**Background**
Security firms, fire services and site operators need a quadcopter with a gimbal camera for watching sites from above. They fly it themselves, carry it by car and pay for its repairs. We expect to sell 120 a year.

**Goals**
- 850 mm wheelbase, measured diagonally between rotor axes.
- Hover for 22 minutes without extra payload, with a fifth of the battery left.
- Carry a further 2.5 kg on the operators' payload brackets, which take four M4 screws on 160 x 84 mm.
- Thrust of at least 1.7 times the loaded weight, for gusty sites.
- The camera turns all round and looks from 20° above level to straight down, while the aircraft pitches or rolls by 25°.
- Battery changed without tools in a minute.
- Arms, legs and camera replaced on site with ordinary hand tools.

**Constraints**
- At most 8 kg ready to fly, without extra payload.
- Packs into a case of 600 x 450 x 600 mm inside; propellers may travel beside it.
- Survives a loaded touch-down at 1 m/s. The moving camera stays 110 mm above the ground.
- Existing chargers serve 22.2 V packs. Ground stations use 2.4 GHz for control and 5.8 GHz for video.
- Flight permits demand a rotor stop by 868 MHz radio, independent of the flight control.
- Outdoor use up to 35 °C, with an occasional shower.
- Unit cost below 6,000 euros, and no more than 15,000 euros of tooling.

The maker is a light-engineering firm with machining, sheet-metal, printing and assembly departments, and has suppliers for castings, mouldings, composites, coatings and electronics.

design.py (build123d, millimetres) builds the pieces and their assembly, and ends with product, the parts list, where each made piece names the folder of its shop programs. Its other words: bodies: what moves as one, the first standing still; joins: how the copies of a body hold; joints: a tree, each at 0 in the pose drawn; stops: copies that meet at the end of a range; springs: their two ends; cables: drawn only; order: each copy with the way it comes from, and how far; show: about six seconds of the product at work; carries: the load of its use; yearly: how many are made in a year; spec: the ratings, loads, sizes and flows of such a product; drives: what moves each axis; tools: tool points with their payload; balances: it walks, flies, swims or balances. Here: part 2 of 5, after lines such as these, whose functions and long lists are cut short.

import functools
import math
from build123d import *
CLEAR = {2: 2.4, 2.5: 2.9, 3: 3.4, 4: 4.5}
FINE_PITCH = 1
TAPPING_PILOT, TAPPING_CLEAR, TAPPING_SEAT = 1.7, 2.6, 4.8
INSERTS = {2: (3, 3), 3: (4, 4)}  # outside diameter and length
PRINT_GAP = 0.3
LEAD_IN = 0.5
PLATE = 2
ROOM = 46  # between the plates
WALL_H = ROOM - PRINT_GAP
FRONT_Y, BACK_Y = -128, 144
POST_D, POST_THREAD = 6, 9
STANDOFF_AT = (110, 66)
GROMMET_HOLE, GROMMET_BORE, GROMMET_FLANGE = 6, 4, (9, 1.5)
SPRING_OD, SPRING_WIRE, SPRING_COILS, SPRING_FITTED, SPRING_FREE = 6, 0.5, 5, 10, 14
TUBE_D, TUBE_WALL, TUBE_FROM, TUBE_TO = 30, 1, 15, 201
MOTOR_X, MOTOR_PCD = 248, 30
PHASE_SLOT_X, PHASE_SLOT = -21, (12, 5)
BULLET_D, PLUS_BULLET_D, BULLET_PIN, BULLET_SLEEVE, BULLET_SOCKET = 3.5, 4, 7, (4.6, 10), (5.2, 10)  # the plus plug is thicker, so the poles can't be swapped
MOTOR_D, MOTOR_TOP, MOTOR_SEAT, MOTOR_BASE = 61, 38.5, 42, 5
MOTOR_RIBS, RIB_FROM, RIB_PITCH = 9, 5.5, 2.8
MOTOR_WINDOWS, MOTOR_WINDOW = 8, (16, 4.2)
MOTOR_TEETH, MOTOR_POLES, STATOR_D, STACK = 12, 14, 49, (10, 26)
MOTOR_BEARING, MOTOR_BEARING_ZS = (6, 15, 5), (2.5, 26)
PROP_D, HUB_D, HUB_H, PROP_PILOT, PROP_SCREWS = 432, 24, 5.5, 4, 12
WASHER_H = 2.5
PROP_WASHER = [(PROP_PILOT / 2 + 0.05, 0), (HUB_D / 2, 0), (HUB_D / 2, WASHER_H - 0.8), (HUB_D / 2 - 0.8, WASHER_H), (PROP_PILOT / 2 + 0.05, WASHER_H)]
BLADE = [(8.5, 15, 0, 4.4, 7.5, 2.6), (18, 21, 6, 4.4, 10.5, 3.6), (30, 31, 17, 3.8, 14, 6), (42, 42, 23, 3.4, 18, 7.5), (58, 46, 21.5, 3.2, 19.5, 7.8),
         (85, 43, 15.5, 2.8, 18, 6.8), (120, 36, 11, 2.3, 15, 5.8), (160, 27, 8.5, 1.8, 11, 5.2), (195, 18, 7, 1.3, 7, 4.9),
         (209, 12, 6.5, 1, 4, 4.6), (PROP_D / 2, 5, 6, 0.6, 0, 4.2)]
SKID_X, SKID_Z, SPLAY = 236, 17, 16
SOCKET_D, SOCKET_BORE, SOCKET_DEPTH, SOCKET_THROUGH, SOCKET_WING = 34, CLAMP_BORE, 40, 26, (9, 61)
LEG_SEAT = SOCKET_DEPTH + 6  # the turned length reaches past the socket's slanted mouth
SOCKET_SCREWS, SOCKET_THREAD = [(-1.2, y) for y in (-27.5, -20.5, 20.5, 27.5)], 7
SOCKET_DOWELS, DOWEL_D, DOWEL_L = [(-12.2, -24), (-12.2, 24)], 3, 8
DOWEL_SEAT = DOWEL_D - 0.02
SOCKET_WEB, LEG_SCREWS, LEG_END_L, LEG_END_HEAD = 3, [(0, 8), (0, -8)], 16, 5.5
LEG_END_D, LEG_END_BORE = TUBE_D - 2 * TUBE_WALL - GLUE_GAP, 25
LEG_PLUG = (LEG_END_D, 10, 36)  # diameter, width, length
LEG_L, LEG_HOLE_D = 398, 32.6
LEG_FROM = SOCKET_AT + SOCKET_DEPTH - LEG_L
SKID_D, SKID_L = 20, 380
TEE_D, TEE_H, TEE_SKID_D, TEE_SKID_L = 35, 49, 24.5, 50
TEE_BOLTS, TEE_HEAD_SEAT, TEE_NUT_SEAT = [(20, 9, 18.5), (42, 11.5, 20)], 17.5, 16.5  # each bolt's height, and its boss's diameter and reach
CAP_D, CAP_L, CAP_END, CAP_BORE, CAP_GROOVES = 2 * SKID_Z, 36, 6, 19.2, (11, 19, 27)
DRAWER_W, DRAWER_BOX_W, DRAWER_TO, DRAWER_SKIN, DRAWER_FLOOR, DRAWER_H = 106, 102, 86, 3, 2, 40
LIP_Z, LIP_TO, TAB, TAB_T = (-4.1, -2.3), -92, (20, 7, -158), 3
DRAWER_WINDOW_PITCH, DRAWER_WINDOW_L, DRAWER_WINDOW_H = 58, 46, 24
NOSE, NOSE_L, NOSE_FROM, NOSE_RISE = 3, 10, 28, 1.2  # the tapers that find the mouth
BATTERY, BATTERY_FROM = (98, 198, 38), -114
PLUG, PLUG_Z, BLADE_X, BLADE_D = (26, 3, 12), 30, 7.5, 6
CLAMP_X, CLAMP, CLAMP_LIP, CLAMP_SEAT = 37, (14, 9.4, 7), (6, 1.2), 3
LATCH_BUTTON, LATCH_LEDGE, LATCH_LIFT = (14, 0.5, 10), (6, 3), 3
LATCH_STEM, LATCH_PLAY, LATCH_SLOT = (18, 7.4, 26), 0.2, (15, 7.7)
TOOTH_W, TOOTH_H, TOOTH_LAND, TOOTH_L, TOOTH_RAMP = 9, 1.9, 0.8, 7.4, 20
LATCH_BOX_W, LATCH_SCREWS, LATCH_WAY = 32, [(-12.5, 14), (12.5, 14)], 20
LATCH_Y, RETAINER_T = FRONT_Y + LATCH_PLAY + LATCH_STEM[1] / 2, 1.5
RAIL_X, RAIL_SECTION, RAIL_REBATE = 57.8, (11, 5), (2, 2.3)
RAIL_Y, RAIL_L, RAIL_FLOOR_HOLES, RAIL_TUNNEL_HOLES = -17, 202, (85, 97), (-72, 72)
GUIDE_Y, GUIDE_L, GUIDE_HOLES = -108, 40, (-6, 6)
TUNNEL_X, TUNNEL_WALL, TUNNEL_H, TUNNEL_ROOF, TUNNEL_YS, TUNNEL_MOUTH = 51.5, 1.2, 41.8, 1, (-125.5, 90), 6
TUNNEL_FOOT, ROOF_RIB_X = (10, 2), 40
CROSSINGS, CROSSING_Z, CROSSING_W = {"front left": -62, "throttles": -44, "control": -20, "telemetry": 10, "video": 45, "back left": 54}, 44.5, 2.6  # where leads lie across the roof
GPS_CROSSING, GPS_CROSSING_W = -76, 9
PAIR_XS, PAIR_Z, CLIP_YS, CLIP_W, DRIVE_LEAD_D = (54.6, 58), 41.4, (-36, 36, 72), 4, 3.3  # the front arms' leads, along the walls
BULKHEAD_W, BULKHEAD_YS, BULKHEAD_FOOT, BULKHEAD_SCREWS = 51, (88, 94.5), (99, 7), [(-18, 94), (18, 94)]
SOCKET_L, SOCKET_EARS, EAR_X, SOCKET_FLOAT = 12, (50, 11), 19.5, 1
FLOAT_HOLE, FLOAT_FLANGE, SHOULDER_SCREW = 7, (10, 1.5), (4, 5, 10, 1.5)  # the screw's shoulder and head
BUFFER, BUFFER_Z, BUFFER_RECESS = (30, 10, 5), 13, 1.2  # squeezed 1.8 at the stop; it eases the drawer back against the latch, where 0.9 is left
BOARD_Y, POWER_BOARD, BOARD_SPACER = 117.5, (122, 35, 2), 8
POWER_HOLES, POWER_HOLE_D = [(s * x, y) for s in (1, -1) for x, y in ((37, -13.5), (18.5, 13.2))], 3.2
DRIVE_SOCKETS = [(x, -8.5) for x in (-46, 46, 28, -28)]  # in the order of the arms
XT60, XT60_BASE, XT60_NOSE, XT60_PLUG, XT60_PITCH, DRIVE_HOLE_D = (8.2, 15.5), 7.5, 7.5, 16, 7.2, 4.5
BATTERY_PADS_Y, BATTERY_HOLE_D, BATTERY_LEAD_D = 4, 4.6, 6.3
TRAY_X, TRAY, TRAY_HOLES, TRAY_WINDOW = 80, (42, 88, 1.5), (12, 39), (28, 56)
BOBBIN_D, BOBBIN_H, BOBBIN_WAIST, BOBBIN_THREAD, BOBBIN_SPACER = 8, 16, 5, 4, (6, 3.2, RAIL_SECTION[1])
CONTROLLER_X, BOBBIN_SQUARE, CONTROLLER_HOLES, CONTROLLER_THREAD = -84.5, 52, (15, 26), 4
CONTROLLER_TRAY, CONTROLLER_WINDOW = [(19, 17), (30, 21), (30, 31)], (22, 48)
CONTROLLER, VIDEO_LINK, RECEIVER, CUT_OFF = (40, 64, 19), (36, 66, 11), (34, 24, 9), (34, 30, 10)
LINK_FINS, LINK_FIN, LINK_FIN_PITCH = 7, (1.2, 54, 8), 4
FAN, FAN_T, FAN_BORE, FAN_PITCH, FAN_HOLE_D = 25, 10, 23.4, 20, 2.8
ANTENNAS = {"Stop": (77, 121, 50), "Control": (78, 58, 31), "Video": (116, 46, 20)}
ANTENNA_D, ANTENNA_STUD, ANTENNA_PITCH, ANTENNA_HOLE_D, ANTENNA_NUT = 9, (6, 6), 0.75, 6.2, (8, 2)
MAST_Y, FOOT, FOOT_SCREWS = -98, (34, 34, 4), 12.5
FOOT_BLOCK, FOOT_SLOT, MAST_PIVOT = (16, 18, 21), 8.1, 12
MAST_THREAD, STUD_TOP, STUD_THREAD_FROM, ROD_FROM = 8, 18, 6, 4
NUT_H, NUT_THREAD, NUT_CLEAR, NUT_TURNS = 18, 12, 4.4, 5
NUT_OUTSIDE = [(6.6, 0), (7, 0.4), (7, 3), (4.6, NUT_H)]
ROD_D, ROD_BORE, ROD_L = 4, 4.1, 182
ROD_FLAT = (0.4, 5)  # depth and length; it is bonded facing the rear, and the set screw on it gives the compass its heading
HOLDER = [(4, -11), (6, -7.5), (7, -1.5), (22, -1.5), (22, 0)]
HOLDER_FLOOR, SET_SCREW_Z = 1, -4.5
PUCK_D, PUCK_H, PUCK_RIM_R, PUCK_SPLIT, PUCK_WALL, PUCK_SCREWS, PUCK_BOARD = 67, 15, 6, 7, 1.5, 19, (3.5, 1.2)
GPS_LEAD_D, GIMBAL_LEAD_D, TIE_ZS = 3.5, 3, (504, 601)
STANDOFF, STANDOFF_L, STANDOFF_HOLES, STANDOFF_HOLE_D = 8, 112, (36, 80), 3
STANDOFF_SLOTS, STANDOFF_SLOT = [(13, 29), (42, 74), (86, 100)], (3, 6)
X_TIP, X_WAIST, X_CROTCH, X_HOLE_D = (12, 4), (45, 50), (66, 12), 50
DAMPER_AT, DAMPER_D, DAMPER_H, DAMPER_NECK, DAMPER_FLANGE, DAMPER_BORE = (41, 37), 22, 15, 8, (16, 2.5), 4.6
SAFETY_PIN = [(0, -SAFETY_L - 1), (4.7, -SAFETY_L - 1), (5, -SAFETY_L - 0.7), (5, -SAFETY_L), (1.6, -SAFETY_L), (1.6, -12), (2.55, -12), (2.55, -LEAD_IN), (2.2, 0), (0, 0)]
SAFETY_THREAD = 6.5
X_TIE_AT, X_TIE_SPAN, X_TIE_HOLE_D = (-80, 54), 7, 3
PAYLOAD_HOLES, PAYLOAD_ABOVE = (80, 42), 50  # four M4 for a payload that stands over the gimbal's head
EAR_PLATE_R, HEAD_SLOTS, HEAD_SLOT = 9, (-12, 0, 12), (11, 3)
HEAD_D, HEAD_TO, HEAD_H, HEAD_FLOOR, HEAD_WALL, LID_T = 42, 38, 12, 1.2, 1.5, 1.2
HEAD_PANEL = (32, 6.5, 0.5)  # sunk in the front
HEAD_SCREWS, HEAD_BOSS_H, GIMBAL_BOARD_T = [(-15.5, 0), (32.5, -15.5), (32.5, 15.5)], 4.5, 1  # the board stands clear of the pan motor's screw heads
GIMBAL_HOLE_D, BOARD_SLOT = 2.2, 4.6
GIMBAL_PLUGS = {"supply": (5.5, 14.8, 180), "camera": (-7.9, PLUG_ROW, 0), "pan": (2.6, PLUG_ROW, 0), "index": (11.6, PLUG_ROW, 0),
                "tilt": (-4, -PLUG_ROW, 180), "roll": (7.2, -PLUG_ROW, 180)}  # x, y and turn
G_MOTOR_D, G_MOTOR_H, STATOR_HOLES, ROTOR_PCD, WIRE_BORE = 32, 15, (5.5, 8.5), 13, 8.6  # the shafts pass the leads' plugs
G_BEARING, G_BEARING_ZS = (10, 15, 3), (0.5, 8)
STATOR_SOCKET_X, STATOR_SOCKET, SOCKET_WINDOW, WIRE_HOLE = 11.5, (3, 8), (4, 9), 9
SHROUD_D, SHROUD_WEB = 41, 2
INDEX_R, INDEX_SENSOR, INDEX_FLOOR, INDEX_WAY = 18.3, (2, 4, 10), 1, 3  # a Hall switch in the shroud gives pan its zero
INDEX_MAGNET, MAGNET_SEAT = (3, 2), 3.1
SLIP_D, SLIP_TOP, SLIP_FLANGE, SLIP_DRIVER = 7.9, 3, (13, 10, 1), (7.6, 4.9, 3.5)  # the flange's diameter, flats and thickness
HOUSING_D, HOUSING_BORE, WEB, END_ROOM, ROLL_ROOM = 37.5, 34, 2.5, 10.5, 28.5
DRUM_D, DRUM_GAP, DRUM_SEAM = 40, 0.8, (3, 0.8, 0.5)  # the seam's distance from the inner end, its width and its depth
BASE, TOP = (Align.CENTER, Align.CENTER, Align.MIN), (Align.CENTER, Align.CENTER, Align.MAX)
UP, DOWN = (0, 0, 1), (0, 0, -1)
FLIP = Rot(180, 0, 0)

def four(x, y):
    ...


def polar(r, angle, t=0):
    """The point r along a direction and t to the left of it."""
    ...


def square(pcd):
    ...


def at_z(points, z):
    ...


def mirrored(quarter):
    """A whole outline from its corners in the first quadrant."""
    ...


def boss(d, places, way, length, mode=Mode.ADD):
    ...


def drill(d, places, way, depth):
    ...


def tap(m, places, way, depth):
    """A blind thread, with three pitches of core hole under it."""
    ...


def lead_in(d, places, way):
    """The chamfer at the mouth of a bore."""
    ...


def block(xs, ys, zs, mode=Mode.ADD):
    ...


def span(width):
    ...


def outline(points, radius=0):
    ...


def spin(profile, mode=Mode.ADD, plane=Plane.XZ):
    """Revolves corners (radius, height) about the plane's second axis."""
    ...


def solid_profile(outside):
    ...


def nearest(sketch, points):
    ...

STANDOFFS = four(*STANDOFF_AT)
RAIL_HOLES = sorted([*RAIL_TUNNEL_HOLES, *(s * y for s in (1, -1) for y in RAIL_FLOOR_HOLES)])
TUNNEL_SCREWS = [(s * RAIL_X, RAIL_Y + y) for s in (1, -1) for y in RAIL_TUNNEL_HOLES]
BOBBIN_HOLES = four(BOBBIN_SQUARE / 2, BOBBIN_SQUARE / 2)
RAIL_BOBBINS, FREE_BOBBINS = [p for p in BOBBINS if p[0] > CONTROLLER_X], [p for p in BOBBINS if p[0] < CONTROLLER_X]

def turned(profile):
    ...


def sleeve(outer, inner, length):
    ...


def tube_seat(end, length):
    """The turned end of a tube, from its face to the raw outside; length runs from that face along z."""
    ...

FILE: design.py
# ---------------------------------------------------------------- rotors

def make_motor_base():
    with BuildPart() as base:
        spin([(7.5, 0), (26, 0), (28.5, MOTOR_BASE), (10, MOTOR_BASE), (10, 31), (7.5, 31), (7.5, MOTOR_BEARING_ZS[1]), (6.5, MOTOR_BEARING_ZS[1]),
              (6.5, MOTOR_BEARING_ZS[0] + MOTOR_BEARING[2]), (7.5, MOTOR_BEARING_ZS[0] + MOTOR_BEARING[2])])
        drill(4, at_z(square(MOTOR_PCD), 0), UP, MOTOR_BASE)
        with BuildSketch():
            with PolarLocations(-PHASE_SLOT_X, 4):
                SlotOverall(*PHASE_SLOT, rotation=90)
        extrude(amount=MOTOR_BASE, mode=Mode.SUBTRACT)
    return base.part


def toothed_stack(outer, bore, zs, tooth):
    with BuildPart() as stack:
        with BuildSketch(Plane.XY.offset(zs[0])):
            Circle(outer / 2)
            Circle(outer * 0.47, mode=Mode.SUBTRACT)
            with PolarLocations(outer / 2, MOTOR_TEETH, 180 / MOTOR_TEETH):
                Rectangle(outer / 5, tooth * 0.7, mode=Mode.SUBTRACT)
            with PolarLocations(outer * 0.24, MOTOR_TEETH):
                Rectangle(outer * 0.48, tooth)
            Circle(bore / 2 + tooth)
            Circle(bore / 2, mode=Mode.SUBTRACT)
        extrude(amount=zs[1] - zs[0])
    return stack.part


def make_motor_stator():
    return toothed_stack(STATOR_D, 20, STACK, 3)


def make_motor_winding():
    with BuildPart() as coils:
        with BuildSketch(Plane.YZ.offset(14)) as turn:
            with Locations((0, sum(STACK) / 2)):
                RectangleRounded(7, STACK[1] - STACK[0] + 5, 3)
                Rectangle(3, STACK[1] - STACK[0], mode=Mode.SUBTRACT)
        coil = extrude(amount=8.5, mode=Mode.PRIVATE)
        with PolarLocations(0, MOTOR_TEETH):
            add(coil)
        spin([(17, STACK[0] - 3.5), (22, STACK[0] - 3.5), (22, STACK[0] - 2), (17, STACK[0] - 2)])  # the wires from coil to coil
    return coils.part


def make_motor_magnets():
    with BuildPart() as ring:
        with BuildSketch(Plane.XY.offset(STACK[0])):
            Circle(27.3)
            Circle(STATOR_D / 2 + 0.5, mode=Mode.SUBTRACT)
            with PolarLocations(25, MOTOR_POLES):
                Rectangle(4, 2.4, mode=Mode.SUBTRACT)
        extrude(amount=STACK[1] - STACK[0])
    return ring.part


def make_motor_bell():
    r, shaft = MOTOR_D / 2, MOTOR_BEARING[0] / 2 - 0.03
    ribs = [(r - cut, RIB_FROM + k * RIB_PITCH + z) for k in range(MOTOR_RIBS) for cut, z in ((1.3, 0), (0, 0.6), (0, 1.4), (1.3, 2))]
    with BuildPart() as bell:
        spin([(27.3, RIB_FROM), *ribs, (r, 31), (r, 32), (r - 3.5, MOTOR_TOP - 1), (r - 6, MOTOR_TOP), (10, MOTOR_TOP + 0.7), (10, MOTOR_SEAT),
              (PROP_PILOT / 2 - 0.02, MOTOR_SEAT), (PROP_PILOT / 2 - 0.02, MOTOR_SEAT + HUB_H + WASHER_H - 0.5), (0, MOTOR_SEAT + HUB_H + WASHER_H - 0.5),
              (0, 0.7), (shaft, 0.7), (shaft, 1.7), (2.5, 1.7), (2.5, 2.4), (shaft, 2.4), (shaft, 31.1), (4.2, 31.1), (4.2, 32), (10, 33), (12, 36.5),
              (24.5, 36), (27.3, 31)])
        with Locations((0, 0, 34.5)):
            with PolarLocations(r - 3, MOTOR_WINDOWS):  # cooling windows
                Box(9, *MOTOR_WINDOW, mode=Mode.SUBTRACT)
        drill(3, [(s * PROP_SCREWS / 2, 0, MOTOR_SEAT) for s in (1, -1)], DOWN, 6)
    return bell.part


def make_motor_bearing():
    return sleeve(MOTOR_BEARING[1], MOTOR_BEARING[0], MOTOR_BEARING[2])


def make_motor_clip():
    with BuildPart() as clip:
        add(sleeve(9, 5, 0.7))
        block((0, 5), span(3.6), (0, 1), Mode.SUBTRACT)
    return clip.part


def aerofoil(radius, chord, angle, thickness, y, z, hand):
    stations = (0.03, 0.12, 0.3, 0.55, 0.8)
    full = (0.45, 0.8, 1, 0.82, 0.45)
    camber = min(angle, 8) * 0.005 * chord

    def point(f, height):
        along, above = polar(-f * chord, angle, height + 4 * camber * f * (1 - f))
        return (radius, hand * (y + along), z + above)

    upper = [point(f, t * thickness / 2) for f, t in zip(stations, full)]
    lower = [point(f, -t * thickness / 2) for f, t in zip(stations, full)]
    skin = Edge.make_spline([point(1, 0.15), *upper[::-1], point(0, 0), *lower, point(1, -0.15)])
    return Wire([skin, Edge.make_line(skin @ 1, skin @ 0)])


def propeller(hand):
    blade = Solid.make_loft([aerofoil(*row, hand) for row in BLADE])
    with BuildPart() as prop:
        with PolarLocations(0, 2):
            add(blade)
        drill(HUB_D + 0.4, [(0, 0, HUB_H)], UP, HUB_H)
        Cylinder(HUB_D / 2, HUB_H, align=BASE)
        drill(PROP_PILOT, [(0, 0, 0)], UP, HUB_H)
        drill(3.1, [(s * PROP_SCREWS / 2, 0, 0) for s in (1, -1)], UP, HUB_H)
    return prop.part


def make_propeller_ccw():
    return propeller(1)


def make_propeller_cw():
    return propeller(-1)


def make_propeller_washer():
    with BuildPart() as washer:
        spin(PROP_WASHER)
        drill(CLEAR[3], [(s * PROP_SCREWS / 2, 0, 0) for s in (1, -1)], UP, WASHER_H)
    return washer.part


# ---------------------------------------------------------------- landing gear

LEVEL = Rot(0, SPLAY, 0)  # the plates, seen from the leg


def make_leg_socket():
    r, (thick, wide) = SOCKET_D / 2, SOCKET_WING
    level = lambda points, z: [(LEVEL * Pos(x, y, z)).position for x, y in points]
    up = Plane(LEVEL).z_dir
    with BuildPart() as socket:
        with BuildSketch() as section:
            Circle(r)
            Rectangle(thick, wide)
            fillet(nearest(section, four(thick / 2, r)), 7.1)
        extrude(amount=2 * ROOM, both=True)
        with Locations(LEVEL):
            Box(2 * wide, 2 * wide, ROOM, align=BASE, mode=Mode.INTERSECT)
        drill(SOCKET_BORE, [(0, 0, SOCKET_DEPTH)], DOWN, 2 * ROOM)
        drill(SOCKET_THROUGH, [(0, 0, SOCKET_DEPTH + SOCKET_WEB)], UP, ROOM)
        drill(CLEAR[3], at_z(LEG_SCREWS, SOCKET_DEPTH), UP, SOCKET_WEB)
        tap(3, level(SOCKET_SCREWS, 0), up, SOCKET_THREAD)
        drill(DOWEL_SEAT, level(SOCKET_DOWELS, ROOM), -up, DOWEL_L - PLATE + 1)
    return socket.part


def make_leg_tube():
    bore = TUBE_D / 2 - TUBE_WALL
    with BuildPart() as tube:
        spin([(bore, 0), (TUBE_D / 2, 0), *tube_seat(LEG_L, -LEG_SEAT)[::-1], (bore, LEG_L)])
        drill(CLEAR[3], [(-TUBE_D, 0, z - LEG_FROM) for z, *_ in TEE_BOLTS], (1, 0, 0), 2 * TUBE_D)
    return tube.part


LEG_END = [(0, 0), (LEG_END_D / 2, 0), (LEG_END_D / 2, LEG_END_L - LEAD_IN), (LEG_END_D / 2 - LEAD_IN, LEG_END_L), (LEG_END_BORE / 2, LEG_END_L),
           (LEG_END_BORE / 2, LEG_END_HEAD), (0, LEG_END_HEAD)]


def make_leg_end():
    """Bonded in the leg's top; two screws draw it against the socket's web and keep the skid straight."""
    with BuildPart() as end:
        spin(LEG_END)
        drill(3, at_z(LEG_SCREWS, 0), UP, LEG_END_HEAD)
    return end.part


def make_leg_plug():
    """Keeps the tee's bolts from crushing the leg."""
    d, width, length = LEG_PLUG
    with BuildPart() as plug:
        Cylinder(d / 2, length, align=BASE)
        chamfer(plug.edges().filter_by(GeomType.CIRCLE), LEAD_IN)
        block(span(d), span(width), (0, length), Mode.INTERSECT)
        drill(CLEAR[3] + PRINT_GAP, [(-d, 0, z - LEG_FROM) for z, *_ in TEE_BOLTS], (1, 0, 0), 2 * d)
    return plug.part


def make_skid_tube():
    return sleeve(SKID_D, SKID_D - 2 * TUBE_WALL, SKID_L)


def make_tee():
    with BuildPart() as tee:
        spin([(0, 0), (TEE_SKID_D / 2 - 1, 0), (TEE_D / 2, LEG_FROM - 1), (TEE_D / 2, TEE_H - 0.8), (TEE_D / 2 - 0.8, TEE_H), (0, TEE_H)])
        boss(TEE_SKID_D, [(0, -TEE_SKID_L / 2, 0)], (0, 1, 0), TEE_SKID_L)
        with BuildSketch(Plane.YZ):  # gussets
            add(outline([(-TEE_SKID_L / 2, 0), (TEE_SKID_L / 2, 0), (TEE_SKID_L / 2, TEE_SKID_D / 2), (TEE_D / 2 - 1, 30),
                         (-TEE_D / 2 + 1, 30), (-TEE_SKID_L / 2, TEE_SKID_D / 2)]))
        extrude(amount=2, both=True)
        for z, d, reach in TEE_BOLTS:
            boss(d, [(-reach, 0, z)], (1, 0, 0), 2 * reach)
            drill(CLEAR[3], [(-reach, 0, z)], (1, 0, 0), 2 * reach)
            drill(6.4, [(TEE_HEAD_SEAT, 0, z)], (1, 0, 0), reach)
            with BuildSketch(Plane.YZ.offset(-TEE_NUT_SEAT)):  # the nut is captive
                with Locations((0, z)):
                    RegularPolygon(2.75 + PRINT_GAP / 2, 6, major_radius=False, rotation=30)
            extrude(amount=-reach, mode=Mode.SUBTRACT)
        bore, skid = (TUBE_D + PRINT_GAP) / 2, (SKID_D + PRINT_GAP) / 2
        spin([(0, LEG_FROM), (bore, LEG_FROM), (bore, TEE_H - 0.6), (bore + 0.6, TEE_H), (0, TEE_H)], Mode.SUBTRACT)
        half = [(skid, TEE_SKID_L / 2 - 0.6), (skid + 0.6, TEE_SKID_L / 2), (0, TEE_SKID_L / 2)]
        spin(half + [(r, -y) for r, y in reversed(half)], Mode.SUBTRACT, Plane.XY)
    return tee.part


def make_skid_cap():
    r = CAP_D / 2
    with BuildPart() as cap:
        with BuildSketch(Plane.XZ) as section:
            add(outline([(0, 0), (r, 0), (r, CAP_L - 7), (r - 4.5, CAP_L), (CAP_BORE / 2, CAP_L), (CAP_BORE / 2, CAP_END), (0, CAP_END)]))
            fillet(nearest(section.sketch_local, [(r, 0)]), 9)
            fillet(nearest(section.sketch_local, [(r - 4.5, CAP_L)]), 2.5)
            with Locations(*[(r, z) for z in CAP_GROOVES]):
                Circle(1.2, mode=Mode.SUBTRACT)
        revolve(axis=Axis.Z)
        lead_in(CAP_BORE, [(0, 0, CAP_L)], DOWN)
    return cap.part


# ---------------------------------------------------------------- battery drawer

LATCH_BACK = FRONT_Y + LATCH_STEM[1] + 2 * LATCH_PLAY
LATCH_TOP = DRAWER_FLOOR + LATCH_STEM[2]
BATTERY_TO = BATTERY_FROM + BATTERY[1]
CLAMP_Z = DRAWER_H + CLAMP_LIP[1] - CLAMP[2]
CLAMPS = [(s * CLAMP_X, y) for y in (BATTERY_FROM - PRINT_GAP - CLAMP[1] / 2, BATTERY_TO + PRINT_GAP + CLAMP[1] / 2) for s in (1, -1)]


def make_drawer():
    skin, tip, flange, wall = FRONT_Y - DRAWER_SKIN, DRAWER_TO + NOSE_L, DRAWER_W / 2, DRAWER_BOX_W / 2
    across = lambda corners: extrude(Plane.YZ * outline(corners), amount=DRAWER_W, both=True, mode=Mode.SUBTRACT)
    with BuildPart() as drawer:
        block(span(DRAWER_W), (skin, FRONT_Y), (LIP_Z[0], WALL_H))
        block(span(36), (skin, skin + 0.6), (18, 37), Mode.SUBTRACT)  # label field
        with BuildSketch(Plane.XY.offset(LIP_Z[0])):  # lip and pull tab
            add(outline([(flange, LIP_TO), (-flange, LIP_TO), (-flange, skin - 3), (-TAB[0], skin - 3), (-TAB[1], TAB[2]),
                         (TAB[1], TAB[2]), (TAB[0], skin - 3), (flange, skin - 3)], 2))
        extrude(amount=TAB_T)
        block(span(DRAWER_W), (FRONT_Y, LIP_TO), (LIP_Z[1], 0), Mode.SUBTRACT)
        across([(LIP_TO - NOSE, LIP_Z[1]), (LIP_TO, LIP_Z[1] - 0.8), (LIP_TO, LIP_Z[1])])
        block(span(DRAWER_W), (FRONT_Y, DRAWER_TO), (0, DRAWER_FLOOR))
        block(span(DRAWER_BOX_W), (FRONT_Y, DRAWER_TO), (DRAWER_FLOOR, DRAWER_H))
        block(span(BATTERY[0] + 2 * PRINT_GAP), (FRONT_Y, BATTERY_TO + PRINT_GAP), (DRAWER_FLOOR, DRAWER_H), Mode.SUBTRACT)
        for s in (1, -1):  # the nose
            for inner, outer, height in ((NOSE_FROM, flange, DRAWER_FLOOR), (wall - NOSE - 1.5, wall, DRAWER_H)):
                extrude(outline([(s * inner, DRAWER_TO), (s * outer, DRAWER_TO), (s * (outer - NOSE), tip), (s * inner, tip)]), amount=height, dir=UP)
        across([(DRAWER_TO, DRAWER_H), (tip, DRAWER_H - NOSE), (tip, DRAWER_H)])
        across([(DRAWER_TO, 0), (tip, 0), (tip, NOSE_RISE)])
        for x, y in CLAMPS:  # ribs that stop the pack and carry its clamps
            block([x + v for v in span(2)], (FRONT_Y if y < 0 else y - CLAMP[1] / 2, y + CLAMP[1] / 2), (DRAWER_FLOOR, CLAMP_Z))
            block([x + v for v in span(CLAMP[0] + 2 * PRINT_GAP)], [y + v for v in span(CLAMP[1])], (CLAMP_Z, DRAWER_H), Mode.SUBTRACT)
        boss(6.4, at_z(CLAMPS, CLAMP_Z), DOWN, 10)
        drill(TAPPING_PILOT, at_z(CLAMPS, CLAMP_Z), DOWN, 8)
        block(span(PLUG[0] + 1), (BATTERY_TO, DRAWER_TO), (PLUG_Z - PLUG[2] / 2 - 0.5, DRAWER_H), Mode.SUBTRACT)
        with BuildSketch():  # lightening holes
            with Locations((0, RAIL_Y)):
                with GridLocations(44, DRAWER_WINDOW_PITCH, 2, 3):
                    RectangleRounded(32, DRAWER_WINDOW_L, 6)
        extrude(amount=DRAWER_FLOOR, mode=Mode.SUBTRACT)
        with BuildSketch(Plane.YZ):
            with Locations((RAIL_Y, (DRAWER_FLOOR + DRAWER_H) / 2)):
                with GridLocations(DRAWER_WINDOW_PITCH, 1, 3, 1):
                    RectangleRounded(DRAWER_WINDOW_L, DRAWER_WINDOW_H, 6)
        extrude(amount=flange, both=True, mode=Mode.SUBTRACT)
        block(span(LATCH_BOX_W), (FRONT_Y, LATCH_BACK), (DRAWER_FLOOR, DRAWER_H))
        block(span(LATCH_STEM[0] + 2 * PRINT_GAP), (FRONT_Y, LATCH_BACK), (DRAWER_FLOOR, LATCH_TOP + LATCH_LIFT), Mode.SUBTRACT)
        block(span(LATCH_BUTTON[0] + 2 * PRINT_GAP), (skin, FRONT_Y), (DRAWER_FLOOR, DRAWER_FLOOR + LATCH_BUTTON[2] + LATCH_LIFT + PRINT_GAP), Mode.SUBTRACT)
        block(span(SPRING_OD + 1), (LATCH_Y - SPRING_OD / 2 - 0.5, LATCH_BACK), (LATCH_TOP, LATCH_TOP + SPRING_FITTED), Mode.SUBTRACT)
        block(span(TOOTH_W + 1), (LATCH_Y - PRINT_GAP, LATCH_Y + TOOTH_L + LATCH_WAY + 1), (0, DRAWER_FLOOR), Mode.SUBTRACT)
        drill(TAPPING_PILOT, [(x, LATCH_BACK, z) for x, z in LATCH_SCREWS], (0, -1, 0), 7)
    return drawer.part


def make_latch():
    """Its tall stem runs between the drawer's front and the retainer, so that a pull on the drawer can't rock the tooth out."""
    width, proud, height = LATCH_BUTTON
    front, top, face = FRONT_Y - DRAWER_SKIN - proud, DRAWER_FLOOR + height, LATCH_Y + LATCH_PLAY
    rise = (TOOTH_L - TOOTH_LAND) * math.tan(math.radians(TOOTH_RAMP))
    with BuildPart() as latch:
        block(span(LATCH_STEM[0]), [LATCH_Y + v for v in span(LATCH_STEM[1])], (DRAWER_FLOOR, LATCH_TOP))
        block(span(width), (front, LATCH_Y), (DRAWER_FLOOR, top))
        block(span(width), (front - LATCH_LEDGE[0], front), (top - LATCH_LEDGE[1], top))  # a fingertip lifts it by this ledge
        with BuildSketch(Plane.YZ):  # the tooth rides over the plate's edge on its ramp
            add(outline([(face, DRAWER_FLOOR), (face, -TOOTH_H), (face + TOOTH_LAND, -TOOTH_H), (face + TOOTH_L, rise - TOOTH_H), (face + TOOTH_L, DRAWER_FLOOR)]))
        extrude(amount=TOOTH_W / 2, both=True)
    return latch.part


RETAINER_ZS = (DRAWER_FLOOR + LATCH_LIFT + 0.5, DRAWER_H - 0.5)
RETAINER, RETAINER_Z = (LATCH_BOX_W, RETAINER_ZS[1] - RETAINER_ZS[0]), sum(RETAINER_ZS) / 2


def make_latch_retainer():
    with BuildPart() as plate:
        with BuildSketch():
            RectangleRounded(*RETAINER, 2)
            with Locations(*[(x, z - RETAINER_Z) for x, z in LATCH_SCREWS]):
                Circle(TAPPING_CLEAR / 2, mode=Mode.SUBTRACT)
        extrude(amount=RETAINER_T)
    return plate.part


RAIL_INSIDE = DRAWER_BOX_W / 2 + PRINT_GAP - RAIL_X
RAIL_PROFILE = [(RAIL_INSIDE + RAIL_REBATE[0], 0), (RAIL_INSIDE + RAIL_SECTION[0], 0), (RAIL_INSIDE + RAIL_SECTION[0], RAIL_SECTION[1]),
                (RAIL_INSIDE, RAIL_SECTION[1]), (RAIL_INSIDE, RAIL_REBATE[1]), (RAIL_INSIDE + RAIL_REBATE[0], RAIL_REBATE[1])]


def rail(length, holes, d):
    with BuildPart() as bar:
        extrude(Plane.XZ * outline(RAIL_PROFILE), amount=length / 2, both=True)
        drill(d, [(0, y, 0) for y in holes], UP, RAIL_SECTION[1])
    return bar.part


RAIL_BOBBIN_HOLES = [(-x - RAIL_X, RAIL_Y - y) for x, y in RAIL_BOBBINS]  # used in the left rail


def make_drawer_rail():
    with BuildPart() as bar:
        add(rail(RAIL_L, RAIL_HOLES, 3))
        drill(CLEAR[3], at_z(RAIL_BOBBIN_HOLES, 0), UP, RAIL_SECTION[1])
    return bar.part


def make_lip_guide():
    return rail(GUIDE_L, GUIDE_HOLES, CLEAR[3])


def make_battery():
    with BuildPart() as pack:
        block(span(BATTERY[0]), (BATTERY_FROM, BATTERY_TO), (DRAWER_FLOOR, DRAWER_FLOOR + BATTERY[2]))
        fillet(pack.edges().filter_by(Axis.Y), 2)
        block(span(PLUG[0]), (BATTERY_TO, BATTERY_TO + PLUG[1]), [PLUG_Z + v for v in span(PLUG[2])])
        drill(BLADE_D, [(s * BLADE_X, BATTERY_TO + PLUG[1], PLUG_Z) for s in (1, -1)], (0, -1, 0), 11)
    return pack.part


def make_pack_clamp():
    """Its lip reaches toward +y over the pack's end."""
    (width, depth, height), (reach, lip) = CLAMP, CLAMP_LIP
    back, front = span(depth)
    side = [(back, 0), (front, 0), (front, height - lip), (front + reach, height - lip), (front + reach, height), (back + 2, height), (back, height - 2)]
    with BuildPart() as clamp:
        extrude(Plane.YZ * outline(side), amount=width / 2, both=True)
        drill(TAPPING_CLEAR, [(0, 0, 0)], UP, height)
        drill(TAPPING_SEAT, [(0, 0, CLAMP_SEAT)], UP, height)
    return clamp.part


TUNNEL_OUTSIDE, TUNNEL_TOP = TUNNEL_X + TUNNEL_WALL, TUNNEL_H + TUNNEL_ROOF
EARS = [(s * EAR_X, BULKHEAD_YS[1], PLUG_Z) for s in (1, -1)]
SOCKET_FROM = BATTERY_TO + PLUG[1] + 0.5


def insert_seat(m, places, way, depth):
    """For a threaded insert, with room beyond it for the screw's tip."""
    drill(INSERTS[m][0], places, way, INSERTS[m][1])
    drill(CLEAR[m], places, way, depth)

def make_battery_tunnel():
    """Keeps every lead out of the drawer's way, and carries the battery socket."""
    (front, back), rail_top, rail_end = TUNNEL_YS, RAIL_SECTION[1], RAIL_Y - RAIL_L / 2 - PRINT_GAP
    side = [(front, TUNNEL_MOUTH), (rail_end - 1, RAIL_REBATE[1]), (rail_end, RAIL_REBATE[1]), (rail_end, rail_top), (back, rail_top), (back, TUNNEL_TOP), (front, TUNNEL_TOP)]
    seat, hook = PAIR_Z - DRIVE_LEAD_D / 2 - 0.2, PAIR_XS[1] + DRIVE_LEAD_D / 2 + 0.2
    clip = [(TUNNEL_X, seat - TUNNEL_WALL), (hook + TUNNEL_WALL, seat - TUNNEL_WALL), (hook + TUNNEL_WALL, WALL_H - 1), (hook - 3, WALL_H - 1),
            (hook - 3, WALL_H - 2.2), (hook, WALL_H - 2.2), (hook, seat), (TUNNEL_X, seat)]
    with BuildPart() as tunnel:
        extrude(Plane.YZ * outline(side), amount=TUNNEL_OUTSIDE, both=True)  # the walls' ramps lead the drawer's flange into the rails
        block(span(2 * TUNNEL_X), TUNNEL_YS, (0, TUNNEL_H), Mode.SUBTRACT)
        for s in (1, -1):
            block([s * ROOF_RIB_X + v for v in span(TUNNEL_WALL)], TUNNEL_YS, (TUNNEL_TOP, WALL_H))
            for y in CLIP_YS:
                extrude(Plane.XZ.offset(-y) * outline([(s * x, z) for x, z in clip]), amount=CLIP_W / 2, both=True)
        for y in CROSSINGS.values():
            block(span(2 * TUNNEL_X), [y + v for v in span(CROSSING_W)], (TUNNEL_TOP, WALL_H), Mode.SUBTRACT)
        block((-TUNNEL_X, 0), [GPS_CROSSING + v for v in span(GPS_CROSSING_W)], (TUNNEL_TOP, WALL_H), Mode.SUBTRACT)
        for x, y in TUNNEL_SCREWS:
            block([math.copysign(v, x) for v in (TUNNEL_X, RAIL_X + RAIL_INSIDE + RAIL_SECTION[0])], [y + v for v in span(TUNNEL_FOOT[0])], (rail_top, rail_top + TUNNEL_FOOT[1]))
        drill(CLEAR[3], at_z(TUNNEL_SCREWS, rail_top), UP, TUNNEL_FOOT[1])
        block(span(BULKHEAD_W), BULKHEAD_YS, (0, TUNNEL_TOP))
        block(span(BULKHEAD_W), (BULKHEAD_YS[0], BULKHEAD_FOOT[0]), (0, BULKHEAD_FOOT[1]))
        block(span(PLUG[0] + 2 * SOCKET_FLOAT), BULKHEAD_YS, [PLUG_Z + v for v in span(PLUG[2] + 2 * SOCKET_FLOAT)], Mode.SUBTRACT)
        block(span(BUFFER[0] + 1), (BULKHEAD_YS[0], BULKHEAD_YS[0] + BUFFER_RECESS), [BUFFER_Z + v for v in span(BUFFER[1] + 1)], Mode.SUBTRACT)
        insert_seat(3, EARS, (0, -1, 0), 5.5)
        insert_seat(3, at_z(BULKHEAD_SCREWS, 0), UP, 5.5)
    return tunnel.part


def make_buffer():
    with BuildPart() as pad:
        Box(*BUFFER, align=BASE)
    return pad.part


def make_battery_socket():
    """It floats on two soft grommets and follows the pack; flexible leads join it to the power board."""
    r = BLADE_D / 2 - 0.03
    with BuildPart() as socket:
        block(span(PLUG[0]), (0, SOCKET_L), span(PLUG[2]))
        with BuildSketch(Plane.XZ.offset(SOCKET_FROM - BULKHEAD_YS[1] - FLOAT_FLANGE[1])):
            SlotOverall(*SOCKET_EARS)
            with Locations(*[(x, 0) for x, *_ in EARS]):
                Circle(FLOAT_HOLE / 2, mode=Mode.SUBTRACT)
        extrude(amount=-PLATE)
        for s in (1, -1):  # the pins' noses find the pack's plug from 1.2 off centre
            spin([(0, 0), (r, 0), (r, -8), (1.7, -10), (0, -10)], plane=Plane.XY.shift_origin((s * BLADE_X, 0, 0)))
    return socket.part


# ---------------------------------------------------------------- avionics

BATTERY_PADS = [(s * BLADE_X, BATTERY_PADS_Y) for s in (1, -1)]  # plus and minus
XT60_PINS = [(0, s * XT60_PITCH / 2) for s in (1, -1)]


def make_power_board():
    with BuildPart() as board:
        with BuildSketch():
            RectangleRounded(*POWER_BOARD[:2], 3)
            with Locations(*POWER_HOLES):
                Circle(POWER_HOLE_D / 2, mode=Mode.SUBTRACT)
            with Locations(*BATTERY_PADS):
                Circle(BATTERY_HOLE_D / 2, mode=Mode.SUBTRACT)
            with Locations(*DRIVE_SOCKETS):
                with Locations(*XT60_PINS):
                    Circle(DRIVE_HOLE_D / 2, mode=Mode.SUBTRACT)
        extrude(amount=POWER_BOARD[2])
    return board.part


def xt60_plan(inset=0):
    """Keyed by two cut corners at the minus pole."""
    with BuildSketch() as plan:
        Rectangle(*(v - 2 * inset for v in XT60))
        chamfer(plan.vertices().group_by(Axis.Y)[0], 2.4 - inset / 2)
    return plan.sketch


def make_drive_socket():
    with BuildPart() as socket:
        extrude(xt60_plan(), amount=XT60_BASE)
        extrude(xt60_plan(1), amount=XT60_BASE + XT60_NOSE)
        boss(DRIVE_HOLE_D - 0.3, at_z(XT60_PINS, 0), DOWN, POWER_BOARD[2] + 1.2)
        drill(BULLET_D, at_z(XT60_PINS, XT60_BASE), UP, XT60_NOSE)
    return socket.part


def make_drive_plug():
    with BuildPart() as plug:
        extrude(xt60_plan(), amount=XT60_PLUG)
        extrude(xt60_plan(1), amount=XT60_NOSE + PRINT_GAP, mode=Mode.SUBTRACT)
        boss(BULLET_D, at_z(XT60_PINS, 1), UP, XT60_NOSE)
    return plug.part


def make_avionics_tray():
    with BuildPart() as tray:
        with BuildSketch():
            RectangleRounded(*TRAY[:2], 5)
            with Locations(*four(*TRAY_HOLES)):
                Circle(CLEAR[3] / 2, mode=Mode.SUBTRACT)
            RectangleRounded(*TRAY_WINDOW, 2, mode=Mode.SUBTRACT)
        extrude(amount=TRAY[2])
    return tray.part


def make_controller_tray():
    """The flight controller hangs under it, so that its centre of mass lies level with the bobbins' middle."""
    with BuildPart() as tray:
        with BuildSketch():
            add(outline(mirrored(CONTROLLER_TRAY), 3))
            with Locations(*BOBBIN_HOLES, *four(*CONTROLLER_HOLES)):
                Circle(CLEAR[3] / 2, mode=Mode.SUBTRACT)
            RectangleRounded(*CONTROLLER_WINDOW, 2, mode=Mode.SUBTRACT)
        extrude(amount=TRAY[2])
    return tray.part


def cased(size, sockets):
    """A board in its case, with keyed sockets in the top."""
    with BuildPart() as case:
        Box(*size, align=BASE)
        fillet(case.edges().filter_by(Axis.Z), 3)
        chamfer(case.faces().sort_by(Axis.Z)[-1].edges(), 0.8)
        with Locations(*at_z(sockets, size[2])):
            Box(7, 4, 3, align=TOP, mode=Mode.SUBTRACT)
    return case.part


CONTROLLER_SOCKETS = {"5 V": (5, 20), "telemetry": (5, 10), "receiver": (-5, 0), "throttles": (5, -10), "satellites": (5, -20)}
LINK_SOCKETS = {"video": (-11, 25), "telemetry": (-11, 10)}
RECEIVER_SOCKET, CUT_OFF_INPUT = (-10, 0), (11, 0)
CUT_OFF_OUTPUTS = [(-5, 9), (-5, -9), (5, -9), (5, 9)]  # in the order of the arms


def make_flight_controller():
    with BuildPart() as controller:
        add(cased(CONTROLLER, CONTROLLER_SOCKETS.values()))
        drill(3, at_z(four(*CONTROLLER_HOLES), CONTROLLER[2]), DOWN, CONTROLLER_THREAD)
    return controller.part


def make_video_link():
    """Its fins hang through the tray's window into the fan's stream."""
    with BuildPart() as link:
        add(cased(VIDEO_LINK, LINK_SOCKETS.values()))
        with GridLocations(LINK_FIN_PITCH, 1, LINK_FINS, 1):
            Box(*LINK_FIN, align=TOP)
    return link.part


def make_fan():
    """It blows toward +z."""
    with BuildPart() as fan:
        with BuildSketch():
            RectangleRounded(FAN, FAN, 2)
            Circle(FAN_BORE / 2, mode=Mode.SUBTRACT)
            with GridLocations(FAN_PITCH, FAN_PITCH, 2, 2):
                Circle(FAN_HOLE_D / 2, mode=Mode.SUBTRACT)
        extrude(amount=FAN_T)
        boss(12, [(0, 0, 1)], UP, FAN_T - 1)
        with Locations((0, 0, FAN_T)):
            with PolarLocations(0, 2, 45, 180):  # struts
                Box(FAN, 1.2, 1, align=TOP)
        with Locations((0, 0, FAN_T / 2 - 0.5)):
            with PolarLocations(8.2, 5):  # blades
                Box(5.4, 6, 0.7, rotation=(45, 0, 0))
    return fan.part


def make_receiver():
    return cased(RECEIVER, [RECEIVER_SOCKET])


def make_cut_off():
    return cased(CUT_OFF, [CUT_OFF_INPUT, *CUT_OFF_OUTPUTS])


def make_bobbin():
    """Four in a square hold the flight controller at 21 Hz in bounce, 27 in pitch and 37 in roll: under half the rotors' hovering speed."""
    r = BOBBIN_D / 2
    with BuildPart() as bobbin:
        spin(solid_profile([(r, 0), (r, BOBBIN_THREAD), (BOBBIN_WAIST / 2, BOBBIN_H / 2), (r, BOBBIN_H - BOBBIN_THREAD), (r, BOBBIN_H)]))
        drill(3, [(0, 0, 0)], UP, BOBBIN_THREAD)
        drill(3, [(0, 0, BOBBIN_H)], DOWN, BOBBIN_THREAD)
    return bobbin.part


def make_board_spacer():
    return nut(3, 5.5, BOARD_SPACER)


def antenna(link):
    """A stub in a rubber sleeve. Its toothed shoulder bites through to the plate's metal, and its lead leaves by the stud."""
    r, length, (stud, height) = ANTENNA_D / 2, ANTENNAS[link][2], ANTENNA_STUD
    with BuildPart() as stub:
        spin(solid_profile([(r - 1, -length), (r - 0.5, -5), (r, -4), (r, 0), (stud / 2, 0), (stud / 2, height - LEAD_IN), (stud / 2 - LEAD_IN, height)]))
        fillet(stub.edges().sort_by(Axis.Z)[0], 2)
    return stub.part


def make_antenna_nut():
    return nut(ANTENNA_STUD[0], *ANTENNA_NUT)


def grommet(hole, flange):
    (d, lip), r = flange, hole / 2
    half = [(r, PLATE / 2), (d / 2, PLATE / 2), (d / 2, PLATE / 2 + lip - 0.5), (d / 2 - 0.5, PLATE / 2 + lip), (GROMMET_BORE / 2, PLATE / 2 + lip)]
    return turned(half + [(x, -z) for x, z in reversed(half)])


# ---------------------------------------------------------------- mast

def make_mast_foot():
    with BuildPart() as foot:
        with BuildSketch():
            RectangleRounded(*FOOT[:2], 4.5)
            with Locations(*four(FOOT_SCREWS, FOOT_SCREWS)):
                Circle(CLEAR[2.5] / 2, mode=Mode.SUBTRACT)
        extrude(amount=FOOT[2])
        with BuildSketch():
            RectangleRounded(*FOOT_BLOCK[:2], 1.5)
        extrude(amount=FOOT_BLOCK[2])
        with BuildSketch(Plane.XY.offset(MAST_PIVOT - FOOT_SLOT / 2)):
            with Locations((FOOT_BLOCK[0] / 2, 0)):  # the slot faces the rear: the mast folds over the cover, clear of the rotors
                SlotCenterToCenter(FOOT_BLOCK[0], FOOT_SLOT)
        extrude(amount=FOOT_BLOCK[2], mode=Mode.SUBTRACT)
        drill(DOWEL_SEAT, [(0, -FOOT[1] / 2, MAST_PIVOT)], (0, 1, 0), FOOT[1])
    return foot.part


def make_mast_stud():
    with BuildPart() as stud:
        Cylinder(MAST_THREAD / 2, STUD_TOP, align=BASE)
        chamfer(stud.edges().filter_by(GeomType.CIRCLE).sort_by(Axis.Z)[-1], 0.7)
        Sphere(MAST_THREAD / 2)
        drill(ROD_BORE, [(0, 0, ROD_FROM)], UP, STUD_TOP)
        lead_in(ROD_BORE, [(0, 0, STUD_TOP)], DOWN)
        drill(DOWEL_D + 0.1, [(0, -MAST_THREAD, 0)], (0, 1, 0), 2 * MAST_THREAD)
    return stud.part


def make_mast_nut():
    with BuildPart() as nut:
        spin(solid_profile(NUT_OUTSIDE))
        drill(MAST_THREAD, [(0, 0, 0)], UP, NUT_THREAD)
        drill(MAST_THREAD - FINE_PITCH, [(0, 0, 0)], UP, NUT_THREAD + 2 * FINE_PITCH)
        drill(NUT_CLEAR, [(0, 0, 0)], UP, NUT_H)
    return nut.part


ROD_FLAT_Z = ROD_L + HOLDER_FLOOR + SET_SCREW_Z


def make_mast_rod():
    with BuildPart() as rod:
        Cylinder(ROD_D / 2, ROD_L, align=BASE)
        block(span(ROD_D), (ROD_D / 2 - ROD_FLAT[0], ROD_D), [ROD_FLAT_Z + v for v in span(ROD_FLAT[1])], Mode.SUBTRACT)
    return rod.part


PUCK_HOLES = [(s * PUCK_SCREWS, 0) for s in (1, -1)]


def make_puck_holder():
    with BuildPart() as holder:
        spin(solid_profile(HOLDER))
        drill(ROD_BORE, [(0, 0, -HOLDER_FLOOR)], DOWN, -HOLDER[0][1])
        lead_in(ROD_BORE, [(0, 0, HOLDER[0][1])], UP)
        drill(TAPPING_CLEAR, at_z(PUCK_HOLES, 0), DOWN, 3)
        drill(3, [(0, 0, SET_SCREW_Z)], (0, 1, 0), 8)
    return holder.part


def puck_section(wall):
    r = PUCK_D / 2 - wall
    corners = [(0, wall), (r, wall), (r, PUCK_H - 3 - wall), (r / 3, PUCK_H - wall), (0, PUCK_H - wall)]
    with BuildSketch(Plane.XZ) as section:
        add(outline(corners))
        fillet(nearest(section.sketch_local, corners[1:2]), PUCK_RIM_R - wall)
        fillet(nearest(section.sketch_local, corners[2:3]), 5 - wall)
        fillet(nearest(section.sketch_local, corners[3:4]), 120)
    return section.sketch


def puck_half(keep):
    with BuildPart() as shell:
        revolve(puck_section(0), Axis.Z)
        with BuildSketch(Plane.XZ.offset(PUCK_D / 2 + 0.5)):  # the lead's gland
            with Locations((0, PUCK_SPLIT - 0.2)):
                RectangleRounded(22, 10, 3)
        extrude(amount=-8)
        boss(9, [(0, -PUCK_D / 2, PUCK_SPLIT)], (0, -1, 0), 4)
        revolve(puck_section(PUCK_WALL), Axis.Z, mode=Mode.SUBTRACT)
        split(bisect_by=Plane.XY.offset(PUCK_SPLIT), keep=keep)
        drill(GPS_LEAD_D + 0.1, [(0, -PUCK_D / 4, PUCK_SPLIT)], (0, -1, 0), PUCK_D)
    return shell.part


def make_puck_base():
    with BuildPart() as base:
        add(puck_half(Keep.BOTTOM))
        boss(6, at_z(PUCK_HOLES, 1), UP, PUCK_BOARD[0] - 1)
        drill(TAPPING_CLEAR, at_z(PUCK_HOLES, 0), UP, PUCK_H)
    return base.part


def make_puck_dome():
    with BuildPart() as dome:
        add(puck_half(Keep.TOP))
        boss(6, at_z(PUCK_HOLES, sum(PUCK_BOARD)), UP, 8.3)
        drill(TAPPING_PILOT, at_z(PUCK_HOLES, sum(PUCK_BOARD)), UP, 7.6)
    return dome.part


def make_satellite_receiver():
    with BuildPart() as board:
        Cylinder(27, PUCK_BOARD[1], align=BASE)
        Box(25, 25, PUCK_BOARD[1] + 4, align=BASE)  # patch antenna
        block(span(8), (-25, -20), (0, PUCK_BOARD[1] + 4))  # lead's socket
        drill(TAPPING_CLEAR, at_z(PUCK_HOLES, 0), UP, 3)
    return board.part


LEAD_BESIDE = (ROD_D + GPS_LEAD_D) / 2


def cable_tie(rod, lead):
    """Closed round a rod and a lead that lies at its -y side."""
    apart = (rod + lead) / 2
    with BuildPart() as tie:
        with BuildSketch():
            with Locations((0, -apart / 2)):
                SlotCenterToCenter(apart, rod + 2, rotation=90)
                SlotCenterToCenter(apart, rod, rotation=90, mode=Mode.SUBTRACT)
        extrude(amount=1.25, both=True)
        block((-rod / 2 - 3.6, -rod / 2 - 0.2), (-4.4, 0.6), span(4.7))
    return tie.part


def make_cable_tie():
    return cable_tie(ROD_D, GPS_LEAD_D)


def make_post_tie():
    return cable_tie(POST_D, GIMBAL_LEAD_D)


def make_plate_tie():
    with BuildPart() as tie:
        block(span(2.5), span(X_TIE_SPAN + 1), (-PLATE - 1, GIMBAL_LEAD_D + 1.2))
        fillet(tie.edges().filter_by(Axis.X), 1)
        block(span(2.5), span(X_TIE_SPAN - 1), (-PLATE, GIMBAL_LEAD_D + 0.2), Mode.SUBTRACT)
        block(span(4.7), (X_TIE_SPAN / 2 - 0.3, X_TIE_SPAN / 2 + 3.1), (0.2, 4.2))
    return tie.part


# ---------------------------------------------------------------- payload frame

def make_standoff():
    with BuildPart() as bar:
        Box(STANDOFF, STANDOFF, STANDOFF_L, align=BASE)
        drill(STANDOFF_HOLE_D, [(0, -STANDOFF, z) for z in STANDOFF_HOLES], (0, 1, 0), 2 * STANDOFF)
        with BuildSketch(Plane.XZ.offset(STANDOFF / 2)):
            for a, b in STANDOFF_SLOTS:
                with Locations((0, (a + b) / 2)):
                    SlotOverall(b - a, STANDOFF_SLOT[0], rotation=90)
        extrude(amount=-STANDOFF_SLOT[1], mode=Mode.SUBTRACT)
        tap(3, [(0, 0, 0)], UP, POST_THREAD)
        tap(3, [(0, 0, STANDOFF_L)], DOWN, POST_THREAD)
    return bar.part


DAMPERS = four(*DAMPER_AT)


def make_x_plate():
    x, y = STANDOFF_AT
    quarter = [(X_CROTCH[0] - 22, 0), (X_CROTCH[0], X_CROTCH[1]), (x + X_TIP[0], y - X_TIP[1]), (x + X_TIP[1], y + X_TIP[0]), X_WAIST]
    with BuildPart() as plate:
        with BuildSketch() as plan:
            add(outline(list(dict.fromkeys((a + 0.0, b + 0.0) for a, b in mirrored(quarter)))))
            fillet(nearest(plan, [(s * quarter[0][0], 0) for s in (1, -1)]), 13)
            fillet(nearest(plan, four(*X_WAIST)), 30)
            fillet(nearest(plan, four(*quarter[2]) + four(*quarter[3])), 7)
            Circle(X_HOLE_D / 2, mode=Mode.SUBTRACT)
            with Locations(*STANDOFFS):
                Circle(CLEAR[3] / 2, mode=Mode.SUBTRACT)
            with Locations(*DAMPERS):
                Circle(DAMPER_NECK / 2, mode=Mode.SUBTRACT)
            with Locations(*four(*PAYLOAD_HOLES)):
                Circle(CLEAR[4] / 2, mode=Mode.SUBTRACT)
            with Locations(*[(X_TIE_AT[0], X_TIE_AT[1] + y) for y in span(X_TIE_SPAN)]):
                Circle(X_TIE_HOLE_D / 2, mode=Mode.SUBTRACT)
        extrude(amount=PLATE)
    return plate.part


def make_damper():
    neck, (flange, lip), h = DAMPER_NECK / 2, DAMPER_FLANGE, DAMPER_H / 2
    with BuildPart() as damper:
        with BuildSketch(Plane.XZ):
            with BuildLine():
                Polyline((DAMPER_BORE / 2, h + PLATE + lip), (flange / 2 - 2.5, h + PLATE + lip), (flange / 2, h + PLATE + 0.8), (flange / 2, h + PLATE),
                         (neck, h + PLATE), (neck, h), (7, h))
                ThreePointArc((7, h), (DAMPER_D / 2, 0), (7, -h))
                Polyline((7, -h), (neck, -h), (neck, -h - PLATE), (flange / 2, -h - PLATE), (flange / 2, -h - PLATE - 0.8),
                         (flange / 2 - 2.5, -h - PLATE - lip), (DAMPER_BORE / 2, -h - PLATE - lip), (DAMPER_BORE / 2, 2.5 - h), (5.5, 2.5 - h))
                ThreePointArc((5.5, 2.5 - h), (DAMPER_D / 2 - 2.5, 0), (5.5, h - 2.5))
                Polyline((5.5, h - 2.5), (DAMPER_BORE / 2, h - 2.5), (DAMPER_BORE / 2, h + PLATE + lip))
            make_face()
        revolve(axis=Axis.Z)
    return damper.part


def make_safety_pin():
    with BuildPart() as pin:
        spin(SAFETY_PIN)
        tap(3, [(0, 0, 0)], DOWN, SAFETY_THREAD)
    return pin.part


STATOR_SCREWS, ROTOR_SCREWS = four(*STATOR_HOLES), square(ROTOR_PCD)
HEAD_SLOT_X = -HEAD_D / 2 - 8.5


def stator_face(place, depth):
    """Holes for the screws, the leads and the motor's plug in the wall that carries a gimbal motor's stator; the wall lies below the place."""
    with BuildSketch() as holes:
        Circle(WIRE_HOLE / 2)
        with Locations(*STATOR_SCREWS):
            Circle(CLEAR[2] / 2)
        with Locations((STATOR_SOCKET_X, 0)):
            RectangleRounded(*SOCKET_WINDOW, 1.3)
    extrude(place * holes.sketch, amount=depth, dir=-Plane(place).z_dir, mode=Mode.SUBTRACT)


def index_way(depth):
    """The slot that takes the index sensor's lead to the window of the pan motor's plug; it is cut from z = 0."""
    with BuildSketch() as slot:
        SlotCenterPoint(((STATOR_SOCKET_X + INDEX_R) / 2, 0), (INDEX_R, 0), INDEX_WAY)
    extrude(slot.sketch, amount=depth, dir=UP, mode=Mode.SUBTRACT)


def motor_room(place):
    """The bore round a gimbal motor, from its stator's face to the housing's rim."""
    with Locations(place):
        Cylinder(HOUSING_BORE / 2, G_MOTOR_H, align=BASE, mode=Mode.SUBTRACT)
        lead_in(HOUSING_BORE, [(0, 0, G_MOTOR_H - DRUM_GAP)], DOWN)


def rotor_face(place, depth):
    """Holes in the wall that its rotor carries; the wall lies above the motor."""
    with Locations(place * Pos(0, 0, G_MOTOR_H)):
        with Locations(*ROTOR_SCREWS):
            Cylinder(CLEAR[2] / 2, depth, align=BASE, mode=Mode.SUBTRACT)
        Cylinder(WIRE_BORE / 2, depth, align=BASE, mode=Mode.SUBTRACT)


def make_damper_plate():
    x, y = DAMPER_AT
    quarter = [(x - 3, y - 2.2 * EAR_PLATE_R), (x + EAR_PLATE_R, y - 4), (x + EAR_PLATE_R - 6, y + EAR_PLATE_R + 1), (x - 6, y + EAR_PLATE_R + 1), (x - 22, HEAD_D / 2 + 2)]
    with BuildPart() as plate:
        with BuildSketch():
            add(outline(mirrored(quarter), 5))
            with Locations(*DAMPERS):
                Circle(DAMPER_NECK / 2, mode=Mode.SUBTRACT)
            with Locations(*[(HEAD_SLOT_X, v) for v in HEAD_SLOTS]):
                SlotOverall(*HEAD_SLOT, mode=Mode.SUBTRACT)
        extrude(amount=PLATE)
        stator_face(FLIP, PLATE)
        index_way(PLATE)
    return plate.part


# ---------------------------------------------------------------- gimbal

def head_plan(inset):
    r = HEAD_D / 2 - inset
    with BuildSketch() as plan:
        Circle(r)
        Rectangle(HEAD_TO - inset, 2 * r, align=(Align.MIN, Align.CENTER))
        fillet(plan.vertices().group_by(Axis.X)[-1], max(3 - inset, 1))
    return plan.sketch


HEAD_LEAD_X = GIMBAL_PLUGS["supply"][0]


def make_head_tray():
    with BuildPart() as tray:
        extrude(head_plan(0), amount=HEAD_H)
        extrude(Pos(0, 0, HEAD_FLOOR) * head_plan(HEAD_WALL), amount=HEAD_H, mode=Mode.SUBTRACT)
        boss(6.4, at_z(HEAD_SCREWS, 0), UP, HEAD_BOSS_H)
        drill(3, at_z(HEAD_SCREWS, 0), UP, HEAD_BOSS_H)
        stator_face(FLIP, HEAD_FLOOR)
        index_way(HEAD_FLOOR)
        with BuildSketch(Plane.XZ.offset(HEAD_D / 2)):
            with Locations((1 + HEAD_PANEL[0] / 2, HEAD_H / 2)):
                RectangleRounded(*HEAD_PANEL[:2], 1)
        extrude(amount=-HEAD_PANEL[2], mode=Mode.SUBTRACT)
        block((HEAD_LEAD_X - 6.5, HEAD_LEAD_X + 6.5), (HEAD_D / 2 - 2, HEAD_D / 2), (HEAD_BOSS_H + 0.5, HEAD_BOSS_H + 5), Mode.SUBTRACT)  # window for the supply's plug
    return tray.part


HEAD_SEAT = HEAD_BOSS_H + GIMBAL_BOARD_T + 1.5


def make_head_lid():
    with BuildPart() as lid:
        extrude(Pos(0, 0, HEAD_H) * head_plan(0), amount=LID_T)
        chamfer(lid.faces().sort_by(Axis.Z)[-1].edges(), 0.6)
        boss(6.4, at_z(HEAD_SCREWS, HEAD_BOSS_H + GIMBAL_BOARD_T), UP, HEAD_H - HEAD_BOSS_H - GIMBAL_BOARD_T)
        drill(4.3, at_z(HEAD_SCREWS, HEAD_SEAT), UP, HEAD_H)
        drill(CLEAR[2], at_z(HEAD_SCREWS, 0), UP, HEAD_H)
    return lid.part


BOARD_INSET = HEAD_WALL + PRINT_GAP


def make_gimbal_board():
    with BuildPart() as board:
        extrude(head_plan(BOARD_INSET), amount=GIMBAL_BOARD_T)
        drill(GIMBAL_HOLE_D, at_z(HEAD_SCREWS, 0), UP, GIMBAL_BOARD_T)
        with BuildSketch():  # the plugs pass through, so the board lifts out
            SlotCenterPoint((STATOR_SOCKET_X / 2, 0), (STATOR_SOCKET_X, 0), BOARD_SLOT)
        extrude(amount=GIMBAL_BOARD_T, mode=Mode.SUBTRACT)
    return board.part


def slip_flange(play=0):
    d, flats, _ = SLIP_FLANGE
    with BuildSketch() as plan:
        Circle(d / 2 + play)
        Rectangle(flats + 2 * play, 2 * d, mode=Mode.INTERSECT)
    return plan.sketch


SHROUD_LIP = DRUM_GAP - SHROUD_WEB - G_MOTOR_H
INDEX_Z = SHROUD_LIP + INDEX_FLOOR


def make_pan_shroud():
    with BuildPart() as shroud:
        spin(solid_profile([(SHROUD_D / 2, 0), (SHROUD_D / 2, SHROUD_LIP + 0.7), (SHROUD_D / 2 - 0.7, SHROUD_LIP)]))
        motor_room(Pos(0, 0, -SHROUD_WEB) * FLIP)
        stator_face(Pos(0, 0, -SHROUD_WEB) * FLIP, SHROUD_WEB)
        extrude(slip_flange(0.2), amount=SLIP_FLANGE[2], dir=DOWN, mode=Mode.SUBTRACT)  # the damper plate shuts the slip ring's flange in
        block((STATOR_SOCKET_X, INDEX_R + INDEX_SENSOR[0] / 2), span(INDEX_SENSOR[1] + 2 * PRINT_GAP), (INDEX_Z, 0), Mode.SUBTRACT)  # the index sensor drops in from above
    return shroud.part


def make_index_sensor():
    with BuildPart() as probe:
        Box(*INDEX_SENSOR, align=BASE)
        chamfer(probe.faces().sort_by(Axis.X)[0].edges().filter_by(Axis.Z), LEAD_IN)
    return probe.part


def make_index_magnet():
    with BuildPart() as magnet:
        Cylinder(INDEX_MAGNET[0] / 2, INDEX_MAGNET[1], align=BASE)
    return magnet.part


SLIP_GAP = 0.3
SLIP_END = LEAD_IN - SHROUD_WEB - G_MOTOR_H  # seen from the damper plate's underside


def make_slip_ring_case():
    """It hangs in the pan motor's hollow shaft."""
    with BuildPart() as case:
        boss(SLIP_D, [(0, 0, SLIP_END)], UP, SLIP_TOP - SLIP_END)
        extrude(slip_flange(), amount=SLIP_FLANGE[2], dir=DOWN)
        drill(4.06, [(0, 0, SLIP_END)], UP, -SLIP_END)
    return case.part


def make_slip_ring_rotor():
    """Its flat end stands in the pan arm's slot."""
    length, width, height = SLIP_DRIVER
    with BuildPart() as rotor:
        with BuildSketch(Plane.XY.offset(LEAD_IN - SLIP_GAP)):
            SlotOverall(length, width)
        extrude(amount=-height)
        boss(4, [(0, 0, 0)], UP, G_MOTOR_H)
    return rotor.part


def make_gimbal_stator():
    tube = G_BEARING[1] / 2 + 1
    with BuildPart() as stator:
        spin([(G_BEARING[1] / 2, 0), (G_MOTOR_D / 2, 0), (G_MOTOR_D / 2, 3), (tube, 3), (tube, 11), (G_BEARING[1] / 2, 11)])
        drill(2, at_z(STATOR_SCREWS, 0), UP, 3)
        with Locations((STATOR_SOCKET_X, 0)):  # keyed socket for the phases and the Hall sensors
            Box(*STATOR_SOCKET, 2.5, align=BASE, mode=Mode.SUBTRACT)
    return stator.part
